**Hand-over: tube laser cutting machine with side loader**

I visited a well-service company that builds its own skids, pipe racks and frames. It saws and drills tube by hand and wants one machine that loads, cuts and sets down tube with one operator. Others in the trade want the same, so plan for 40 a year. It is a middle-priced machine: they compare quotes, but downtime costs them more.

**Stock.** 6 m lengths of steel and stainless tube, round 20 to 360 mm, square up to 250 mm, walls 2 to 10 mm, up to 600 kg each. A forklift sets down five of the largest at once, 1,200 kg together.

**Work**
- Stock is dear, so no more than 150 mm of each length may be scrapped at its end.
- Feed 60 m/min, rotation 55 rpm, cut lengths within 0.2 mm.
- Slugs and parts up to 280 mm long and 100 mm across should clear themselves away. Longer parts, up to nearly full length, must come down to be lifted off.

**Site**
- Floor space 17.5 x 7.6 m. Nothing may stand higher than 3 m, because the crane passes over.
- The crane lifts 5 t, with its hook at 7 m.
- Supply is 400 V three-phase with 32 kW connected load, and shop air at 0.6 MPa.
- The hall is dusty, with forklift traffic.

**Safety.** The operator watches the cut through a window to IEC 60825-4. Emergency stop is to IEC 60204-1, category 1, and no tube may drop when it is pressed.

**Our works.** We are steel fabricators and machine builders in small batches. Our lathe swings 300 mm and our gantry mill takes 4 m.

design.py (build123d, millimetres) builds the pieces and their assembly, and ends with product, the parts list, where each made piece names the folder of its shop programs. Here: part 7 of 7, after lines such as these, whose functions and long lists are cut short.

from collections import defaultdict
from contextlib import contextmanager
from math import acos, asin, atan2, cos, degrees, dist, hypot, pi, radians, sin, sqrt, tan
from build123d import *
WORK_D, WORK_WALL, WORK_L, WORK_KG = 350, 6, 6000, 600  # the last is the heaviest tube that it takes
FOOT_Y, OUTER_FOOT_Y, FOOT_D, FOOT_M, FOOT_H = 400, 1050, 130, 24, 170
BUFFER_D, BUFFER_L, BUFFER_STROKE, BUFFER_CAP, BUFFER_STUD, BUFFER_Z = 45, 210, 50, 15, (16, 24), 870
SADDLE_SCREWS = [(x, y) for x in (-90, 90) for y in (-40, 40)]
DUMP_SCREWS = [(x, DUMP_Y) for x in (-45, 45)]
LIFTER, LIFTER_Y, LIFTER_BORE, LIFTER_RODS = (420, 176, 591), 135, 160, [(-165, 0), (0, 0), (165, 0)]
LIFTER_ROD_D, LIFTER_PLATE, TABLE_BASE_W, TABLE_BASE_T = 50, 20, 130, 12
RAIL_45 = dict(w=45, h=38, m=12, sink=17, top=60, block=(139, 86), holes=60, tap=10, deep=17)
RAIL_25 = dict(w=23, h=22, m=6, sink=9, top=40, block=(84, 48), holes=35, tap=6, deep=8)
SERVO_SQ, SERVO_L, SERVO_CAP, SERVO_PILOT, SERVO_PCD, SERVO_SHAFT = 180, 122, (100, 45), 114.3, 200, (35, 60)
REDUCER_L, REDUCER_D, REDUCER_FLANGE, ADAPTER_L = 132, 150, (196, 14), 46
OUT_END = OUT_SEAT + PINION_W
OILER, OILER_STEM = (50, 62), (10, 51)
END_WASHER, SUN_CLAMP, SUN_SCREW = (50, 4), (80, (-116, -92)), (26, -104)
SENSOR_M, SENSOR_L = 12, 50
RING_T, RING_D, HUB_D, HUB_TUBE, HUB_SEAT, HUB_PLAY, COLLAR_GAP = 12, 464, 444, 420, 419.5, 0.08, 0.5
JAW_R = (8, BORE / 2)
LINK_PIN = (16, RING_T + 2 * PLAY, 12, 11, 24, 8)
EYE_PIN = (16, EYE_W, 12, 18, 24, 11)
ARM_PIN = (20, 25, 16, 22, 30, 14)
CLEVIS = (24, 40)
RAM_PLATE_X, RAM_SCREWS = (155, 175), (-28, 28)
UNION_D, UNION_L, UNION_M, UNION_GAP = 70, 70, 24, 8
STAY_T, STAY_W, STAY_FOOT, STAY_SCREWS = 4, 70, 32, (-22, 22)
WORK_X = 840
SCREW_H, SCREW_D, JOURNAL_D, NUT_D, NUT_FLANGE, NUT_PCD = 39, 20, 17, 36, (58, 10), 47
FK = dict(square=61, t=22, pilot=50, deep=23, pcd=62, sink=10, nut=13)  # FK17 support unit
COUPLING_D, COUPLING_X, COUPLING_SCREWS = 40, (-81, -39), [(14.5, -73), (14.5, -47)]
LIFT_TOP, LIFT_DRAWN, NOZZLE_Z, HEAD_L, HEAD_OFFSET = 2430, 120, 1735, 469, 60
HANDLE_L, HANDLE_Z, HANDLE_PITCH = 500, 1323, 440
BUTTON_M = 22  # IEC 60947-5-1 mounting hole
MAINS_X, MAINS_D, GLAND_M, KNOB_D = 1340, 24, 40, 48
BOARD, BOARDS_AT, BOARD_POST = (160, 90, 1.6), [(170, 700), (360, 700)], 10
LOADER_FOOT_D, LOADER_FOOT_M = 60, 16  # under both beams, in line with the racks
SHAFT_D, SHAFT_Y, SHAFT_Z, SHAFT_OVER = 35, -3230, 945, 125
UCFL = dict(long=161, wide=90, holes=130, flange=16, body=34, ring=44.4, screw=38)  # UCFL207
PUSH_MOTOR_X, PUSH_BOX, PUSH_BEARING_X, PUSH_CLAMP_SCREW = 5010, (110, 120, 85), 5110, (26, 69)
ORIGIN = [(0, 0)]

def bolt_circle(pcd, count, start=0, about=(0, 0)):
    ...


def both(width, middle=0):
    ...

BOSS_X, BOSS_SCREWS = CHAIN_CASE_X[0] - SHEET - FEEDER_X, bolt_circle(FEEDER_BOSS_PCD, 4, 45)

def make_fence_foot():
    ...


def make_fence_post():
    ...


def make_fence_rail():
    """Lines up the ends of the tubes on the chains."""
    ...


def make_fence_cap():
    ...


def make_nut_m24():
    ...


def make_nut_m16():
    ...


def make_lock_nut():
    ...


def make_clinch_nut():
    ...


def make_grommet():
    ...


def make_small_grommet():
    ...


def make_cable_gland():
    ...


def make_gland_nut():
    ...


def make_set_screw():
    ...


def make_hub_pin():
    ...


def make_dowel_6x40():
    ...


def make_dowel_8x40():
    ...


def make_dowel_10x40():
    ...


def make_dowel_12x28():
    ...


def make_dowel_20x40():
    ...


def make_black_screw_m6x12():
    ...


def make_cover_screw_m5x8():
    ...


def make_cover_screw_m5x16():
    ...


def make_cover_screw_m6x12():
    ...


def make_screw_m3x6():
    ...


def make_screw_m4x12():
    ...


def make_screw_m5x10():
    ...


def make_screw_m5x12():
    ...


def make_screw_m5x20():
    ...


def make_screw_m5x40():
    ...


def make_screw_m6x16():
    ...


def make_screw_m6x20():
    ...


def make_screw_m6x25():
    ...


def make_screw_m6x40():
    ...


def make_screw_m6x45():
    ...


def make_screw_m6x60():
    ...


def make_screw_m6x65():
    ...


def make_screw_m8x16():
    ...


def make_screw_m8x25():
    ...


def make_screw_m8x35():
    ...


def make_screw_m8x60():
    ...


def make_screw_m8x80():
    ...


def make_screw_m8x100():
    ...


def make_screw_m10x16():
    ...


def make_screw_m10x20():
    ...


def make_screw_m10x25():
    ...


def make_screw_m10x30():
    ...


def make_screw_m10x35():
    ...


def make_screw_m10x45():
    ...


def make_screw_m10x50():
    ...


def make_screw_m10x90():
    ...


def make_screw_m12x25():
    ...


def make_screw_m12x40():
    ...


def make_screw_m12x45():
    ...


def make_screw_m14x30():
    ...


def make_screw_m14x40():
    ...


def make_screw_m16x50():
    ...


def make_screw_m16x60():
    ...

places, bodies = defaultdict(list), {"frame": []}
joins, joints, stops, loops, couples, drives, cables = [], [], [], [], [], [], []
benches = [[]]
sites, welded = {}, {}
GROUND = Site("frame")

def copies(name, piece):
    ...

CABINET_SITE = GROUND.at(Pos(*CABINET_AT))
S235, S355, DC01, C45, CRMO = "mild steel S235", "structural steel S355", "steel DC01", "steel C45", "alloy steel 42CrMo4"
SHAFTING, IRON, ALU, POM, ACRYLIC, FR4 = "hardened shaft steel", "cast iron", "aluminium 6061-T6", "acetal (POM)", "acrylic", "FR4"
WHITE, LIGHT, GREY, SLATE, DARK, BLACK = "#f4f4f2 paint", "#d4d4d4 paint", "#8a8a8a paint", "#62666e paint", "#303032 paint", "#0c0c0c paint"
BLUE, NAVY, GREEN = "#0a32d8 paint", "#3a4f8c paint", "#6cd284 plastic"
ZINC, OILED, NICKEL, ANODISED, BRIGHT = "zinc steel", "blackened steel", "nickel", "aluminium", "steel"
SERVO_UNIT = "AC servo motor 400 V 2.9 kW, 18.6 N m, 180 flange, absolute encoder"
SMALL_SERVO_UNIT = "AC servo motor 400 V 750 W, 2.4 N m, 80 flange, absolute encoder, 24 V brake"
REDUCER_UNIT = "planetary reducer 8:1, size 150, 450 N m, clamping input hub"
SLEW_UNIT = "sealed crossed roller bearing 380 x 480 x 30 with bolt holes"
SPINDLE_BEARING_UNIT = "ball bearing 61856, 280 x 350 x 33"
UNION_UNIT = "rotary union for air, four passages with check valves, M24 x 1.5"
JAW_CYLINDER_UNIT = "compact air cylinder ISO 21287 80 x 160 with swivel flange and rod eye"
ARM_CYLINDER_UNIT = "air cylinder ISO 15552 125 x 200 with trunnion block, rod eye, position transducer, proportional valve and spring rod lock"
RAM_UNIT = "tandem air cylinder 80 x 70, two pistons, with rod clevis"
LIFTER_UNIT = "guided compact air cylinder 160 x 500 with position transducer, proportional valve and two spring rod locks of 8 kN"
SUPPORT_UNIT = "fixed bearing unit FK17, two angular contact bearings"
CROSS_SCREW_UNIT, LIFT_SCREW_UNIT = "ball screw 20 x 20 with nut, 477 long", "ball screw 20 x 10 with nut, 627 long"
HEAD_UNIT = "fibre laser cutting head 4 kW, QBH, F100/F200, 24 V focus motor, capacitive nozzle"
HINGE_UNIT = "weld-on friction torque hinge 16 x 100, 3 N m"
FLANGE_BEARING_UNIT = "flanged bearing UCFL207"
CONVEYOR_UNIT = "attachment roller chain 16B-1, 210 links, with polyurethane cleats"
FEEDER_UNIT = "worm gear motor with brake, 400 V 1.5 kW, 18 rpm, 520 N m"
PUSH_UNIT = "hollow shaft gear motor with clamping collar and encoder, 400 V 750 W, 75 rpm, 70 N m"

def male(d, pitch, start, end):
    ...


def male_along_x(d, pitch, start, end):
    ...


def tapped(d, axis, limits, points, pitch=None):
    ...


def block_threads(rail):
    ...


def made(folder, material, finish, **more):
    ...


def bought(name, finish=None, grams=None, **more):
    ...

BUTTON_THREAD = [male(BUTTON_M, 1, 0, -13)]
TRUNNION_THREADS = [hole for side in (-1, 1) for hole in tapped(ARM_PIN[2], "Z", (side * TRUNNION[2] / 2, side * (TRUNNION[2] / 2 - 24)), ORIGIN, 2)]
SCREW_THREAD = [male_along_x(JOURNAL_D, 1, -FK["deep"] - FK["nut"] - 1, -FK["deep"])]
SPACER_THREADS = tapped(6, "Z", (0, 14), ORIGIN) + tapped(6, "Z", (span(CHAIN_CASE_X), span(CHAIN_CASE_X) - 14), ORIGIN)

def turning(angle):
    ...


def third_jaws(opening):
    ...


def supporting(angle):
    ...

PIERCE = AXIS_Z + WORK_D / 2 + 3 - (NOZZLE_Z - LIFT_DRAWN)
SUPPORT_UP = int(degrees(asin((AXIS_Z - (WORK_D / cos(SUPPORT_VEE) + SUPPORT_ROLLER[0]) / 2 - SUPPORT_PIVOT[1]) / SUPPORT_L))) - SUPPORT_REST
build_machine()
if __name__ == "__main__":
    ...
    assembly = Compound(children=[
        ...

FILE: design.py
        *copies("Fence foot", make_fence_foot()),  # Fence foot
        *copies("Fence post", make_fence_post()),  # Fence post
        *copies("Fence rail", make_fence_rail()),  # Fence rail
        *copies("Fence cap", make_fence_cap()),  # Fence cap
        *copies("Nut M24", make_nut_m24()),  # Nut M24
        *copies("Nut M16", make_nut_m16()),  # Nut M16
        *copies("Lock nut", make_lock_nut()),  # Lock nut
        *copies("Clinch nut", make_clinch_nut()),  # Clinch nut
        *copies("Grommet", make_grommet()),  # Grommet
        *copies("Small grommet", make_small_grommet()),  # Small grommet
        *copies("Cable gland", make_cable_gland()),  # Cable gland
        *copies("Gland nut", make_gland_nut()),  # Gland nut
        *copies("Set screw", make_set_screw()),  # Set screw
        *copies("Hub pin", make_hub_pin()),  # Hub pin
        *copies("Dowel 6x40", make_dowel_6x40()),  # Dowel 6x40
        *copies("Dowel 8x40", make_dowel_8x40()),  # Dowel 8x40
        *copies("Dowel 10x40", make_dowel_10x40()),  # Dowel 10x40
        *copies("Dowel 12x28", make_dowel_12x28()),  # Dowel 12x28
        *copies("Dowel 20x40", make_dowel_20x40()),  # Dowel 20x40
        *copies("Black screw M6x12", make_black_screw_m6x12()),  # Black screw M6x12
        *copies("Cover screw M5x8", make_cover_screw_m5x8()),  # Cover screw M5x8
        *copies("Cover screw M5x16", make_cover_screw_m5x16()),  # Cover screw M5x16
        *copies("Cover screw M6x12", make_cover_screw_m6x12()),  # Cover screw M6x12
        *copies("Screw M3x6", make_screw_m3x6()),  # Screw M3x6
        *copies("Screw M4x12", make_screw_m4x12()),  # Screw M4x12
        *copies("Screw M5x10", make_screw_m5x10()),  # Screw M5x10
        *copies("Screw M5x12", make_screw_m5x12()),  # Screw M5x12
        *copies("Screw M5x20", make_screw_m5x20()),  # Screw M5x20
        *copies("Screw M5x40", make_screw_m5x40()),  # Screw M5x40
        *copies("Screw M6x16", make_screw_m6x16()),  # Screw M6x16
        *copies("Screw M6x20", make_screw_m6x20()),  # Screw M6x20
        *copies("Screw M6x25", make_screw_m6x25()),  # Screw M6x25
        *copies("Screw M6x40", make_screw_m6x40()),  # Screw M6x40
        *copies("Screw M6x45", make_screw_m6x45()),  # Screw M6x45
        *copies("Screw M6x60", make_screw_m6x60()),  # Screw M6x60
        *copies("Screw M6x65", make_screw_m6x65()),  # Screw M6x65
        *copies("Screw M8x16", make_screw_m8x16()),  # Screw M8x16
        *copies("Screw M8x25", make_screw_m8x25()),  # Screw M8x25
        *copies("Screw M8x35", make_screw_m8x35()),  # Screw M8x35
        *copies("Screw M8x60", make_screw_m8x60()),  # Screw M8x60
        *copies("Screw M8x80", make_screw_m8x80()),  # Screw M8x80
        *copies("Screw M8x100", make_screw_m8x100()),  # Screw M8x100
        *copies("Screw M10x16", make_screw_m10x16()),  # Screw M10x16
        *copies("Screw M10x20", make_screw_m10x20()),  # Screw M10x20
        *copies("Screw M10x25", make_screw_m10x25()),  # Screw M10x25
        *copies("Screw M10x30", make_screw_m10x30()),  # Screw M10x30
        *copies("Screw M10x35", make_screw_m10x35()),  # Screw M10x35
        *copies("Screw M10x45", make_screw_m10x45()),  # Screw M10x45
        *copies("Screw M10x50", make_screw_m10x50()),  # Screw M10x50
        *copies("Screw M10x90", make_screw_m10x90()),  # Screw M10x90
        *copies("Screw M12x25", make_screw_m12x25()),  # Screw M12x25
        *copies("Screw M12x40", make_screw_m12x40()),  # Screw M12x40
        *copies("Screw M12x45", make_screw_m12x45()),  # Screw M12x45
        *copies("Screw M14x30", make_screw_m14x30()),  # Screw M14x30
        *copies("Screw M14x40", make_screw_m14x40()),  # Screw M14x40
        *copies("Screw M16x50", make_screw_m16x50()),  # Screw M16x50
        *copies("Screw M16x60", make_screw_m16x60()),  # Screw M16x60
    ])

    product = {
        "name": "Three-chuck fibre laser tube cutter with side loader",
        "yearly": 40,

        "pieces": {
            "Front beam A": made("front_beam_a", S235, WHITE),
            "Front beam B": made("front_beam_b", S235, WHITE),
            "Chute beam": made("chute_beam", S235, WHITE),
            "Front beam C": made("front_beam_c", S235, WHITE),
            "Front beam D": made("front_beam_d", S235, WHITE),
            "Rear beam": made("rear_beam", S235, WHITE),
            "Front seat": made("front_seat", S235, SLATE),
            "Front seat B": made("front_seat_b", S235, SLATE),
            "Front seat C": made("front_seat_c", S235, SLATE),
            "Front seat D": made("front_seat_d", S235, SLATE),
            "Rear seat A": made("rear_seat_a", S235, WHITE),
            "Rear seat B": made("rear_seat_b", S235, WHITE),
            "Rear seat C": made("rear_seat_c", S235, WHITE),
            "Rear seat D": made("rear_seat_d", S235, WHITE),
            "Datum strip": made("datum_strip", S235, WHITE),
            "Rail fence": made("rail_fence", S235, WHITE),
            "Sleeper": made("sleeper", S235, DARK),
            "Cabin sleeper": made("cabin_sleeper", S235, DARK),
            "Cabinet sleeper": made("cabinet_sleeper", S235, DARK),
            "Bulkhead": made("bulkhead", S235, WHITE),
            "Joint flange": made("joint_flange", S235, WHITE),
            "Left end plate": made("left_end_plate", S235, WHITE),
            "Right end plate": made("right_end_plate", S235, WHITE),
            "Tray end": made("tray_end", S235, WHITE),
            "End tray": made("end_tray", S235, WHITE),
            "Tray brace": made("tray_brace", S235, WHITE),
            "Stop block": made("stop_block", S235, WHITE),
            "Buffer": bought("hydraulic shock absorber 45 x 50 stroke, 1300 J, with M16 stud", OILED, 1400, threads=[male(BUFFER_STUD[0], 2, 0, -BUFFER_STUD[1])]),
            "Cable trough": made("cable_trough", DC01, WHITE),
            "Foot": bought("levelling foot M24 x 170, 130 base, 30 kN", BLACK, 2300, threads=[male(FOOT_M, 3, 40, FOOT_H)]),
            "Nose band": made("nose_band", DC01, BLACK),
            "Nose trim": made("nose_trim", ALU, GREY),
            "Infeed band": made("infeed_band", DC01, BLACK),
            "Joint cover": made("joint_cover", DC01, SLATE),
            "Outfeed band": made("outfeed_band", DC01, BLACK),
            "Lifting plate": made("lifting_plate", S235, DARK),
            "Lifting eye": made("lifting_eye", S235, GREY),
            "Main rail": bought("profile rail HGR45 x 3045, ends matched", "steel", 31700),
            "Main block": bought("guide block HGL45CA with scrapers, double seals and oil cartridge", "steel", 2750, threads=block_threads(RAIL_45)),
            "Rack": bought("rack module 3, grade 6, 29 x 29, matched set of eight lengths of 200 teeth", "steel", 88000),
            "Chute": made("chute", S235, LIGHT),
            "Scrap bin": made("scrap_bin", DC01, BLACK),
            "Bin corner": made("bin_corner", S235, BLACK),
            "Bin stile": made("bin_stile", S235, BLACK),
            "Bin grip": made("bin_grip", S235, BLACK),
            "Slope rib": made("slope_rib", S235, WHITE),
            "Slope cover": made("slope_cover", DC01, WHITE),
            "Valve cover": made("valve_cover", DC01, WHITE),
            "Saddle": made("saddle", S235, BLACK),
            "Saddle rib": made("saddle_rib", S235, BLACK),
            "Valve island": bought("valve island, 8 x 5/3 open to exhaust, 16 coils 24 V 2 W, three proportional regulators 0.05 to 0.8 MPa", "aluminium", 7200, threads=tapped(10, "Z", (0, 20), SADDLE_SCREWS)),
            "Dump valve": bought("two-channel safety exhaust valve G1/2 with soft start, silencer and pressure switch, 24 V 4 W", "aluminium", 2200, threads=tapped(10, "Z", (0, 20), DUMP_SCREWS)),
            "Lifter": bought(LIFTER_UNIT, "aluminium", 34000, threads=tapped(10, "Z", (0, 20), SADDLE_SCREWS)),
            "Lifter ram": bought(LIFTER_UNIT, "steel", 38000, threads=tapped(10, "Z", (LIFTER[2] + LIFTER_PLATE, LIFTER[2]), SADDLE_SCREWS)),
            "Table base": made("table_base", S235, WHITE),
            "Table rib": made("table_rib", S235, WHITE),
            "Table spine": made("table_spine", S235, WHITE),
            "Catch table": made("catch_table", DC01, WHITE),
            "Table chock": made("table_chock", DC01, WHITE),
            "Support cheek": made("support_cheek", S235, WHITE),
            "Support lug": made("support_lug", S235, WHITE),
            "Support hub": made("support_hub", S235, WHITE),
            "Support arm": made("support_arm", S235, WHITE),
            "Support lever": made("support_lever", S235, WHITE),
            "Support axle": made("support_axle", C45, ZINC),
            "Support roller": made("support_roller", POM, "white plastic"),
            "Pivot bush": bought("flanged bush 20 x 26 x 20, sintered bronze", "bronze", 37, material="sintered bronze"),
            "Support cylinder": bought(ARM_CYLINDER_UNIT, "aluminium", 15000, threads=TRUNNION_THREADS),
            "Support rod": bought(ARM_CYLINDER_UNIT, "chrome", 3600),
            "Arm pin": bought("shoulder screw ISO 7379 20 x 25, M16, with locking patch", "blackened steel", 160, threads=[male(ARM_PIN[2], 2, 0, -ARM_PIN[3])]),
            "Eye pin": bought("shoulder screw ISO 7379 16 x 20, M12, with locking patch", "blackened steel", 75, threads=[male(EYE_PIN[2], 1.75, 0, -EYE_PIN[3])]),
            "Link pin": bought("short-thread shoulder screw 16 x 12, M12 x 11, with locking patch", "blackened steel", 55, threads=[male(LINK_PIN[2], 1.75, 0, -LINK_PIN[3])]),
            "Reducer": bought(REDUCER_UNIT, BLUE, 11500, threads=tapped(12, "Z", (-REDUCER_L, 25 - REDUCER_L), bolt_circle(SERVO_PCD, 4, 45))),
            "Reducer output": bought(REDUCER_UNIT, "steel", 3800, threads=tapped(12, "Z", (OUT_END - 0.5, OUT_END - 30), ORIGIN)),
            "Reducer input": bought(REDUCER_UNIT, "steel", 900, threads=tapped(8, "Y", (1, 20), [SUN_SCREW])),
            "Servo": bought(SERVO_UNIT, BLACK, 9500),
            "Servo rotor": bought(SERVO_UNIT, "steel", 4000),
            "Feed pinion": made("feed_pinion", CRMO, OILED),
            "Chuck pinion": made("chuck_pinion", CRMO, OILED),
            "End washer": made("end_washer", S235, ZINC),
            "Mesh ring": made("mesh_ring", S355, OILED),
            "Lubricator": bought("gas-driven lubricator, 60 ml of open gear oil, with M10 feed pipe", "yellow plastic", 130, material="PA6", threads=[male(OILER_STEM[0], 1.5, 0, -40)]),
            "Rear deck": made("rear_deck", S235, WHITE),
            "Chuck deck": made("chuck_deck", S235, WHITE),
            "Carriage shoe": made("carriage_shoe", S235, WHITE),
            "Carriage leg": made("carriage_leg", S235, WHITE),
            "Carriage gusset": made("carriage_gusset", S235, WHITE),
            "Tow arm": made("tow_arm", S235, WHITE),
            "Long tow arm": made("long_tow_arm", S235, WHITE),
            "Tow block": made("tow_block", S235, WHITE),
            "Striker": made("striker", S235, WHITE),
            "Skirt": made("skirt", DC01, WHITE),
            "Stop bar": made("stop_bar", S235, WHITE),
            "Tail stop bar": made("tail_stop_bar", S235, WHITE),
            "Front guard block": made("front_guard_block", S235, WHITE),
            "Rear guard block": made("rear_guard_block", S235, WHITE),
            "Front guard": made("front_guard", DC01, BLACK),
            "Rear guard": made("rear_guard", DC01, DARK),
            "Front tail guard": made("front_tail_guard", DC01, BLACK),
            "Rear tail guard": made("rear_tail_guard", DC01, BLACK),
            "Housing foot": made("housing_foot", S235, BLUE),
            "Index sensor": bought("inductive sensor M12 x 1, 24 V PNP, with plug", "chrome", 30, threads=[male(SENSOR_M, 1, 0, -SENSOR_L)]),
            "Travel switch": bought("laser distance switch M12 x 1, two switching points to 1 m, 24 V PNP NC, with plug", "chrome", 35, threads=[male(SENSOR_M, 1, 0, -SENSOR_L)]),
            "Chuck housing": made("chuck_housing", S235, BLUE),
            "Chuck bearing outer": bought(SLEW_UNIT, "steel", 6500),
            "Chuck bearing inner": bought(SLEW_UNIT, "steel", 5500),
            "Air seal ring": bought("two-way air feed ring 490 x 596 with NBR lips, 1 MPa", "aluminium", 3200),
            "Ring gear": made("ring_gear", C45, OILED),
            "Check valve": bought("twin pilot-operated check valve, manifold mounted on O-rings, four pairs of outlets, 1 MPa", "aluminium", 320),
            "Rotor hub": made("rotor_hub", S355, OILED),
            "Hub collar": made("hub_collar", S355, OILED),
            "Jaw ring": made("jaw_ring", S355, OILED),
            "Ring spacer": made("ring_spacer", POM, "black plastic"),
            "Short post": made("short_post", S355, OILED),
            "Long post": made("long_post", S355, OILED),
            "Jaw link": made("jaw_link", S355, OILED),
            "Link bush": bought("dry bush ISO 3547 16 x 18 x 12, steel with PTFE lining", "bronze", 5),
            "Faceplate": made("faceplate", S355, NICKEL),
            "Jaw slider": made("jaw_slider", CRMO, OILED),
            "Gib": made("gib", IRON, OILED),
            "Roller yoke": made("roller_yoke", C45, OILED),
            "Toothed jaw": made("toothed_jaw", CRMO, OILED),
            "Yoke riser": made("yoke_riser", C45, OILED),
            "Jaw roller": made("jaw_roller", CRMO, "steel"),
            "Needle bearing": bought("needle bearing HK1616", "steel", 16),
            "Roller axle": made("roller_axle", SHAFTING, "steel"),
            "Jaw cylinder": bought(JAW_CYLINDER_UNIT, "aluminium", 2100),
            "Jaw rod": bought(JAW_CYLINDER_UNIT, "chrome", 1400),
            "Chuck back": made("chuck_back", DC01, WHITE),
            "Arch": made("arch", DC01, WHITE),
            "Chuck front": made("chuck_front", DC01, WHITE),
            "Front ring": made("front_ring", ALU, NAVY),
            "Pinion case": made("pinion_case", DC01, BLUE),
            "Pinion lid": made("pinion_lid", DC01, BLUE),
            "Tub front": made("tub_front", DC01, WHITE),
            "Tub back": made("tub_back", DC01, WHITE),
            "Tub end": made("tub_end", DC01, WHITE),
            "Hatch": made("hatch", DC01, WHITE),
            "Vent": bought("louvred exhaust filter 150 x 150, IP54", "#77797b plastic", 160, material="ABS"),
            "Tail upright": made("tail_upright", S235, BLUE),
            "Nose upright": made("nose_upright", S235, BLUE),
            "Spindle bearing outer": bought(SPINDLE_BEARING_UNIT, "steel", 3700),
            "Spindle bearing inner": bought(SPINDLE_BEARING_UNIT, "steel", 3000),
            "Barrel": made("barrel", S355, NICKEL),
            "Barrel cover": made("barrel_cover", DC01, NICKEL),
            "Tail spacer": made("tail_spacer", S355, OILED),
            "Tail gear": made("tail_gear", C45, OILED),
            "Rotary union": bought(UNION_UNIT, "aluminium", 700, threads=tapped(6, "X", (0, 12), [(y, 0) for y in STAY_SCREWS])),
            "Union spindle": bought(UNION_UNIT, "steel", 550, threads=[male_along_x(UNION_M, 1.5, UNION_L + UNION_GAP, UNION_L + UNION_GAP + 26)]),
            "Union stay": made("union_stay", S235, ZINC),
            "Nose plate": made("nose_plate", C45, NICKEL),
            "Grip slider": made("grip_slider", CRMO, OILED),
            "Grip jaw": made("grip_jaw", CRMO, OILED),
            "Grip roller": bought("hardened bush DIN 179 A 12 x 18 x 12", "steel", 13),
            "Front crosshead": made("front_crosshead", CRMO, OILED),
            "Back crosshead": made("back_crosshead", CRMO, OILED),
            "Grip cylinder": bought(RAM_UNIT, "aluminium", 2400, threads=tapped(8, "X", (0, 18), [(0, z) for z in RAM_SCREWS])),
            "Grip rod": bought(RAM_UNIT, "chrome", 1900, threads=tapped(12, "Z", (-RING_T / 2, -CLEVIS[1] / 2), ORIGIN)),
            "Cylinder plate": made("cylinder_plate", ALU, "aluminium"),
            "Tie rod": made("tie_rod", C45, OILED),
            "Rear hood": made("rear_hood", DC01, WHITE),
            "Rear hood back": made("rear_hood_back", DC01, WHITE),
            "Rear hood front": made("rear_hood_front", DC01, WHITE),
            "Rear hood apron": made("rear_hood_apron", DC01, WHITE),
            "Workpiece": bought("stainless tube 350 x 6 x 6000, polished", "#e4e2de paint", 305000, material="stainless steel 304", prop=True),
            "Plinth foot": made("plinth_foot", S235, WHITE),
            "Plinth": made("plinth", S235, WHITE),
            "Column": made("column", S235, WHITE),
            "Gas valve": bought("proportional valve for oxygen and nitrogen, 3 MPa, 24 V, shut without current", "aluminium", 1500),
            "Portal beam": made("portal_beam", S235, WHITE),
            "Cross base": made("cross_base", S235, WHITE),
            "Lift base": made("lift_base", ALU, ANODISED),
            "Head plate": made("head_plate", ALU, ANODISED),
            "Cross riser": made("cross_riser", ALU, ANODISED),
            "Lift riser": made("lift_riser", ALU, ANODISED),
            "Cross shroud": made("cross_shroud", DC01, BLACK),
            "Lift shroud": made("lift_shroud", DC01, BLACK),
            "Shroud end": made("shroud_end", DC01, BLACK),
            "Cross rail": bought("profile rail HGR25 x 540", "steel", 1700),
            "Lift rail": bought("profile rail HGR25 x 690", "steel", 2180),
            "Small block": bought("guide block HGH25CA with scrapers, double seals and oil cartridge", "steel", 510, threads=block_threads(RAIL_25)),
            "Motor bracket": made("motor_bracket", ALU, ANODISED),
            "Nut block": made("nut_block", ALU, ANODISED),
            "End block": made("end_block", ALU, ANODISED),
            "Screw support": bought(SUPPORT_UNIT, "blackened steel", 480),
            "Screw support ring": bought(SUPPORT_UNIT, "steel", 120),
            "End bearing outer": bought("BEARING 6002"),
            "End bearing inner": bought("BEARING 6002"),
            "Cross screw": bought(CROSS_SCREW_UNIT, "steel", 1000, threads=SCREW_THREAD),
            "Cross nut": bought(CROSS_SCREW_UNIT, "steel", 380),
            "Lift screw": bought(LIFT_SCREW_UNIT, "steel", 1350, threads=SCREW_THREAD),
            "Lift nut": bought(LIFT_SCREW_UNIT, "steel", 380),
            "Buffer ring": bought("buffer ring 38 x 22 x 10, self-adhesive", "black rubber", 9, material="rubber NBR"),
            "Coupling": bought("clamping disc coupling 40 x 42, bores 14 and 19, 12 N m", "aluminium", 130, threads=tapped(4, "Y", (1, 12), COUPLING_SCREWS, 0.7)),
            "Slide servo": bought(SMALL_SERVO_UNIT, BLACK, 2400),
            "Slide servo rotor": bought(SMALL_SERVO_UNIT, "steel", 900),
            "Limit switch": bought("inductive limit switch, block 36 x 16 x 30, 6 mm on any metal, 24 V PNP NC", "yellow plastic", 30, material="PBT-GF30"),
            "Cutting head": bought(HEAD_UNIT, "aluminium", 5200),
            "Nozzle": bought(HEAD_UNIT, "copper", 25, material="copper"),
            "Cabin front": made("cabin_front", DC01, WHITE),
            "Cabin side": made("cabin_side", DC01, WHITE),
            "Cabin back": made("cabin_back", DC01, LIGHT),
            "Cabin roof": made("cabin_roof", DC01, WHITE),
            "Cabin post": made("cabin_post", S235, WHITE),
            "Console post": made("console_post", S235, WHITE),
            "Cabin rail": made("cabin_rail", S235, WHITE),
            "Cabin joist": made("cabin_joist", S235, WHITE),
            "Front sill": made("front_sill", S235, WHITE),
            "Back sill": made("back_sill", S235, WHITE),
            "Cabin bracket": made("cabin_bracket", S235, WHITE),
            "Console back": made("console_back", DC01, WHITE),
            "Trim strip": made("trim_strip", ALU, GREY),
            "Door": made("door", DC01, BLACK),
            "Pane": bought("certified beam guard window to IEC 60825-4, OD 7 from 1030 to 1100 nm, 495 x 901 x 6", "#2f5420 plastic", 3200, material=ACRYLIC),
            "Door handle": bought("bar handle 500 x 30, M6 at 440", "white paint", 420, material="aluminium 6063-T6", threads=tapped(6, "Z", (0, -14), [(x, 0) for x in both(HANDLE_PITCH)])),
            "Hinge leaf": bought(HINGE_UNIT, WHITE, 90, material="mild steel S235"),
            "Hinge knuckle": bought(HINGE_UNIT, WHITE, 70, material="mild steel S235"),
            "Door switch": bought("coded safety switch with magnetic latch, 60 N, two channels, 24 V", "red plastic", 40, material="PBT-GF30"),
            "Door magnet": bought("coded magnet for the door's safety switch, self-adhesive", "red plastic", 15, material="PBT-GF30"),
            "Operator panel": made("operator_panel", ALU, GREY),
            "Screen": bought("CNC panel PC, 24 inch touch screen, 24 V 60 W", "black plastic", 6500, material="aluminium 5052-H32"),
            "Button": bought("push button 22 mm, 24 V", "black plastic", 30, material="PA6", threads=BUTTON_THREAD),
            "Stop button": bought("latching stop button 22 mm, two NC contacts, 24 V", "#701010 plastic", 45, material="PA6", threads=BUTTON_THREAD),
            "Socket": bought("USB panel socket 22 mm", "dark grey plastic", 20, material="PA6", threads=BUTTON_THREAD),
            "Key switch": bought("key switch 22 mm, laser enable, 24 V", "dark grey plastic", 45, material="PA6", threads=BUTTON_THREAD),
            "Button nut": bought("ring nut M22 x 1 for panel devices", "black plastic", 3, material="PA6", threads=tapped(BUTTON_M, "Z", (0, 6), ORIGIN, 1)),
            "Keyboard flap": made("keyboard_flap", DC01, GREY),
            "Flap stop": made("flap_stop", DC01, WHITE),
            "Keyboard": bought("sealed USB keyboard with touch pad, 5 V", "black plastic", 550, material="ABS"),
            "Fume fan": bought("duct fan 250 mm with spark screen, 400 V 550 W", GREY, 9000),
            "Cabinet shell": made("cabinet_shell", DC01, LIGHT),
            "Cabinet floor": made("cabinet_floor", S235, LIGHT),
            "Cabinet roof": made("cabinet_roof", DC01, LIGHT),
            "Cabinet cover": made("cabinet_cover", DC01, LIGHT),
            "Cabinet filter": bought("louvred exhaust filter 320 x 320, IP54", "#77797b plastic", 700, material="ABS"),
            "Cabinet fan": bought("filter fan 320 x 320, 500 m3/h, 24 V 55 W", "#77797b plastic", 2600, material="ABS"),
            "Mounting plate": made("mounting_plate", DC01, LIGHT),
            "Main drive": bought("EtherCAT servo drive 400 V 3 kW, 28 A peak, with STO, quick-stop and limit inputs, braking resistor and dynamic brake", "dark grey plastic", 3700, material="PC-ABS V0"),
            "Slide drive": bought("EtherCAT servo drive 400 V 1 kW, 8.5 A peak, with STO, quick-stop input and brake output", "dark grey plastic", 1500, material="PC-ABS V0"),
            "Inverter": bought("frequency inverter 400 V 1.5 kW, with STO, quick-stop input and brake output", "dark grey plastic", 1400, material="PC-ABS V0"),
            "Breaker": bought("main switch and circuit breaker, three poles, 400 V 63 A, with extended rotary handle", "white plastic", 1100, material="PA6 V0"),
            "Branch breakers": bought("four three-pole circuit breakers on one busbar, 400 V: 32 A, 20 A, 4 A and 2 A", "white plastic", 1500, material="PA6 V0"),
            "Drive breakers": bought("ten three-pole circuit breakers on one busbar, 400 V: six of 16 A, four of 10 A", "white plastic", 3700, material="PA6 V0"),
            "Contactor": bought("contactor 400 V 65 A, 24 V coil", "white plastic", 950, material="PA6 V0"),
            "Power supply": bought("power supply 400 V to 24 V 20 A", "aluminium", 1300),
            "Fuse block": bought("electronic fuse for 24 V, four channels of 4 A", "grey plastic", 200, material="PA6 V0"),
            "Safety relay": bought("safety relay, two channels, 24 V, three instant contacts of 6 A and three delayed by 1 s", "yellow plastic", 300, material="PA6 V0"),
            "Stop box": bought("latching stop button 40 mm in a box, two NC contacts, 24 V", "#c01818 plastic", 210, material="PC"),
            "Bus terminal": bought("EtherCAT terminal, 24 inputs, 24 outputs, 16 analogue channels, with height controller, 24 V", "grey plastic", 600, material="PC V0"),
            "Laser source": bought("fibre laser source 3 kW, 1070 nm, 400 V 9.5 kW, water cooled, with interlock input", LIGHT, 38000),
            "Valve board": made("valve_board", FR4, "green"),
            "Earth stud": bought("earth stud M6 with nuts", "brass", 14, threads=[male(6, 1, 0, -8)]),
            "Board post": bought("hexagon spacer M3 x 10, male and female", "brass", 2, threads=[male(3, 0.5, 0, -6), *tapped(3, "Z", (BOARD_POST, 3), ORIGIN)]),
            "Loader front beam": made("loader_front_beam", S235, WHITE),
            "Loader back beam": made("loader_back_beam", S235, WHITE),
            "Loader tie": made("loader_tie", S235, WHITE),
            "Loader strut": made("loader_strut", S235, DARK),
            "Strut pad": made("strut_pad", S235, WHITE),
            "Sole pad": made("sole_pad", S235, WHITE),
            "Loader foot": bought("levelling foot M16 x 110, 60 base, 15 kN", "zinc steel", 330, threads=[male(LOADER_FOOT_M, 2, 22, 110)]),
            "Store post": made("store_post", S235, WHITE),
            "Store leg": made("store_leg", S235, WHITE),
            "Store arm": made("store_arm", S235, WHITE),
            "Store tie": made("store_tie", S235, WHITE),
            "Store cap": made("store_cap", S235, WHITE),
            "Wear strip": made("wear_strip", POM, GREEN),
            "Conveyor sole": made("conveyor_sole", S235, WHITE),
            "Conveyor post": made("conveyor_post", S235, WHITE),
            "Drive post": made("drive_post", S235, WHITE),
            "Conveyor floor": made("conveyor_floor", S235, WHITE),
            "Conveyor left side": made("conveyor_left_side", S235, WHITE),
            "Conveyor right side": made("conveyor_right_side", S235, WHITE),
            "Conveyor nose": made("conveyor_nose", S235, WHITE),
            "Conveyor deck": made("conveyor_deck", S235, WHITE),
            "Chain guide": made("chain_guide", S235, WHITE),
            "Shaft hanger": made("shaft_hanger", S235, WHITE),
            "Shelf": made("shelf", S235, LIGHT),
            "Shelf end": made("shelf_end", S235, LIGHT),
            "Head box floor": made("head_box_floor", S235, WHITE),
            "Head box side": made("head_box_side", S235, WHITE),
            "Nut plate": made("nut_plate", S235, ZINC),
            "Head box cover": made("head_box_cover", DC01, WHITE),
            "Flange bearing": bought(FLANGE_BEARING_UNIT, "#12896a paint", 850, material="cast iron"),
            "Flange bearing ring": bought(FLANGE_BEARING_UNIT, "steel", 350, threads=tapped(6, "Z", (24, SHAFT_D / 2), [(UCFL["screw"], 0)])),
            "Sprocket": bought("sprocket 16B-1, 24 teeth, bore 35, cross drilled", "blackened steel", 3700),
            "Conveyor chain": bought(CONVEYOR_UNIT, "blackened steel", 15000),
            "Cleats": bought(CONVEYOR_UNIT, GREEN, 14000, material="TPU"),
            "Drive chain": bought("roller chain 16B-1, 114 links", "blackened steel", 7800),
            "Chain case back": made("chain_case_back", DC01, BLACK),
            "Chain case rim": made("chain_case_rim", DC01, BLACK),
            "Chain case lid": made("chain_case_lid", DC01, BLACK),
            "Case spacer": bought("hexagon spacer M6 x 75, female at both ends", ZINC, 78, threads=SPACER_THREADS),
            "Chain feeler": bought("limit switch with spring whisker, 24 V", "dark grey plastic", 90, material="PBT-GF30"),
            "Chain shaft": made("chain_shaft", C45, BRIGHT),
            "Idler shaft": made("idler_shaft", C45, BRIGHT),
            "Transfer shaft": made("transfer_shaft", C45, BRIGHT),
            "Transfer pinion": made("transfer_pinion", CRMO, OILED),
            "Motor plate": made("motor_plate", S235, WHITE),
            "Chain motor": bought(FEEDER_UNIT, GREY, 52000, threads=tapped(8, "X", (BOSS_X, BOSS_X - 18), BOSS_SCREWS)),
            "Chain motor shaft": bought(FEEDER_UNIT, "steel", 5500),
            "Transfer motor": bought(PUSH_UNIT, LIGHT, 9500),
            "Transfer motor hub": bought(PUSH_UNIT, "steel", 2200, threads=tapped(8, "Y", (1, 20), [PUSH_CLAMP_SCREW])),
            "Transfer arm": made("transfer_arm", S235, WHITE),
            "Arm cap": made("arm_cap", S235, WHITE),
            "Arm drop": made("arm_drop", S235, GREY),
            "Arm stop": made("arm_stop", S235, WHITE),
            "Rack bar": made("rack_bar", S235, WHITE),
            "Arm rack": bought("rack module 3, 29 x 29, 108 teeth", "blackened steel", 6000),
            "Arm rail": bought("profile rail HGR25 x 1900", "steel", 6100),
            "Block pad": made("block_pad", ALU, ANODISED),
            "Cradle": made("cradle", POM, GREEN),
            "Tube sensor": bought("diffuse photoelectric sensor, flat, 100 mm, 24 V PNP", "black plastic", 20, material="PBT-GF30"),
            "Carrier duct": made("carrier_duct", DC01, WHITE),
            "Fence foot": made("fence_foot", S235, WHITE),
            "Fence post": made("fence_post", S235, WHITE),
            "Fence rail": made("fence_rail", S235, WHITE),
            "Fence cap": made("fence_cap", S235, WHITE),
            "Nut M24": bought("ISO4032 M24"),
            "Nut M16": bought("ISO4032 M16"),
            "Lock nut": bought("self-locking shaft nut M17 x 1 for FK17", "blackened steel", 28, threads=tapped(JOURNAL_D, "Z", (0, FK["nut"]), ORIGIN, 1)),
            "Clinch nut": bought("CLINCH M5"),
            "Grommet": bought("open cable grommet for an 80 mm hole, bore 68", "black rubber", 22, material="rubber NBR"),
            "Small grommet": bought("open cable grommet for a 20 mm hole, bore 12", "black rubber", 4, material="rubber NBR"),
            "Cable gland": bought("cable gland M40 x 1.5 with cord grip, 19 to 28 mm", "grey plastic", 60, material="PA6", threads=[male(GLAND_M, 1.5, 0, -15)]),
            "Gland nut": bought("lock nut M40 x 1.5 for a cable gland", "grey plastic", 9, material="PA6", threads=tapped(GLAND_M, "Z", (0, 7), ORIGIN, 1.5)),
            "Set screw": bought("ISO4026 M6x8"),
            "Hub pin": bought("ISO8734 12x55", BRIGHT),
            "Dowel 6x40": bought("ISO2338 6x40", BRIGHT),
            "Dowel 8x40": bought("ISO2338 8x40", BRIGHT),
            "Dowel 10x40": bought("ISO2338 10x40", BRIGHT),
            "Dowel 12x28": bought("ISO8734 12x28", BRIGHT),
            "Dowel 20x40": bought("ISO2338 20x40", BRIGHT),
            "Black screw M6x12": bought("ISO7380 M6x12", OILED),
            "Cover screw M5x8": bought("ISO7380 M5x8", ZINC),
            "Cover screw M5x16": bought("ISO7380 M5x16", ZINC),
            "Cover screw M6x12": bought("ISO7380 M6x12", ZINC),
            "Screw M3x6": bought("ISO4762 M3x6", OILED),
            "Screw M4x12": bought("ISO4762 M4x12", OILED),
            "Screw M5x10": bought("ISO4762 M5x10", OILED),
            "Screw M5x12": bought("ISO4762 M5x12", OILED),
            "Screw M5x20": bought("ISO4762 M5x20", OILED),
            "Screw M5x40": bought("ISO4762 M5x40", OILED),
            "Screw M6x16": bought("ISO4762 M6x16", OILED),
            "Screw M6x20": bought("ISO4762 M6x20", OILED),
            "Screw M6x25": bought("ISO4762 M6x25", OILED),
            "Screw M6x40": bought("ISO4762 M6x40", OILED),
            "Screw M6x45": bought("ISO4762 M6x45", OILED),
            "Screw M6x60": bought("ISO4762 M6x60", OILED),
            "Screw M6x65": bought("ISO4762 M6x65", OILED),
            "Screw M8x16": bought("ISO4762 M8x16", OILED),
            "Screw M8x25": bought("ISO4762 M8x25", OILED),
            "Screw M8x35": bought("ISO4762 M8x35", OILED),
            "Screw M8x60": bought("ISO4762 M8x60", OILED),
            "Screw M8x80": bought("ISO4762 M8x80", OILED),
            "Screw M8x100": bought("ISO4762 M8x100", OILED),
            "Screw M10x16": bought("ISO4762 M10x16", OILED),
            "Screw M10x20": bought("ISO4762 M10x20", OILED),
            "Screw M10x25": bought("ISO4762 M10x25", OILED),
            "Screw M10x30": bought("ISO4762 M10x30", OILED),
            "Screw M10x35": bought("ISO4762 M10x35", OILED),
            "Screw M10x45": bought("ISO4762 M10x45", OILED),
            "Screw M10x50": bought("ISO4762 M10x50", OILED),
            "Screw M10x90": bought("ISO4762 M10x90", OILED),
            "Screw M12x25": bought("ISO4762 M12x25", OILED),
            "Screw M12x40": bought("ISO4762 M12x40", OILED),
            "Screw M12x45": bought("ISO4762 M12x45", OILED),
            "Screw M14x30": bought("ISO4762 M14x30", OILED),
            "Screw M14x40": bought("ISO4762 M14x40", OILED),
            "Screw M16x50": bought("ISO4762 M16x50", OILED),
            "Screw M16x60": bought("ISO4762 M16x60", OILED),
        },
        "bodies": bodies,
        "joins": joins,
        "joints": joints,
        "stops": stops,
        "loops": loops,
        "couples": couples,
        "drives": drives,
        # Each rotor's pieces are screwed together, set to run true, drilled and reamed for their dowels as one, and marked as a set.
        "tolerances": {"together": [["Ring gear", "Rotor hub"], ["Faceplate", "Rotor hub"], ["Nose plate", "Barrel"], ["Tail gear", "Barrel"]]},
        "tools": [{"on": "Nozzle-1", "at": sites["head"].point(), "payload_kg": 0},
                  {"on": "Nose plate-1", "at": sites["A1"].point((WORK_X, 0, 0)), "payload_kg": WORK_KG}],
        # Rails
        #   400 V three-phase, 63 A: mains cable, main breaker, branch breakers.
        #   400 V branches: 32 A through two contactors in series to the drive breakers, one to a drive (2.5 mm2); 20 A laser source, 4 A power supply, 2 A fume fan.
        #   24 V, 20 A: power supply to the fuse block (4 mm2); from there 4 A each (0.75 mm2) to safety relay, bus terminal, panel PC and cabinet fan.
        #   24 V, switched by the safety relay: dump valve and the two valve boards (2 A fuse each).
        #   5 V, 0.5 A: panel PC to keyboard and sockets.
        #   Earth: the mains' green core on the mounting plate's stud, and from there to the studs of bed, cabin and loader.
        #   Air, 0.6 MPa: shop line, dump valve, valve island; a regulator for each chuck. Cutting gas, 3 MPa at most: shop line, gas valve, head.
        #   Water: a free-standing chiller takes the heat of laser source and head; it is left out
        # Loads
        #   X1, A1, X2, A2, X3, A3 (10 A, 28 A peak): main drives 1 to 6; one hybrid power and encoder cable each, through its carriage's carrier.
        #   Y, Z (2.5 A, 7.5 A peak) with their brakes and encoders: slide drives 1 and 2; hybrid cables up the column.
        #   Chain motor with brake, transfer motor with encoder: inverters 1 and 2; cables along the floor behind the bed.
        #   Index and tube sensors, chain feelers, limit switches, pressure switch, regulators, gas valve, focus motor and nozzle sensor: bus terminal.
        #   Transducers and proportional valves of supports and table: bus terminal; no carriage moves over one that isn't read as down.
        #   Travel switches: limit inputs of the X drives, which the bus passes on to the neighbouring carriage.
        #   Sixteen valve coils: valve boards, switched by the bus terminal; one pair each to the island. Twin hoses go on to supports, table and chucks.
        #   Six stop buttons, key switch and door switch: safety relay, two channels each; stop category 1 of IEC 60204-1.
        #     At once it drops the laser's interlock, the valve boards and the dump valve, and the drives' quick-stop inputs: the carriages brake
        #     together in 0.2 s and 0.13 m, the rod locks hold supports and table, and check valves hold the jaws.
        #     After 1 s it drops STO and both contactors. If the mains fail, the dynamic brakes short the servos' windings.
        #   Panel buttons: inputs of the panel PC, which is the EtherCAT master of bus terminal and drives.
        "cables": cables,
        "order": benches[0],
        "show": [
            {"move": {"X1": 2740, "X2": 3040, **third_jaws(JAW_R[1] - WORK_D / 2)}, "seconds": 1.1},  # feed the tube under the head
            {"move": {"Z": PIERCE, **supporting(SUPPORT_UP)}, "seconds": 0.5},
            {"move": {"Y": 60, "Z": PIERCE - 10}, "seconds": 0.3},  # cut a window
            {"move": {"X1": 2890}, "seconds": 0.3},
            {"move": {"Y": 0, "Z": PIERCE}, "seconds": 0.3},
            {"move": {"X1": 2740}, "seconds": 0.3},
            {"move": {"X1": 3390, "X3": -410}, "seconds": 0.6},  # into the third chuck
            {"move": third_jaws(0), "seconds": 0.2},
            {"move": turning(360), "seconds": 1.4, "steady": True},
            {"move": {"Z": LIFT_DRAWN, "X3": 2600, "chains": 150, **supporting(0)}, "seconds": 1.2},
        ],
        "carries": [{"on": [f"Wear strip-{k}" for k in range(1, 5)], "newtons": 12000}, {"on": ["Catch table-1"], "newtons": 6000}],
        "spec": {"grams": 10_500_000, "volts": 400, "watts": 32000, "size": [15775, None, 2690]},  # the mass is an estimate
    }
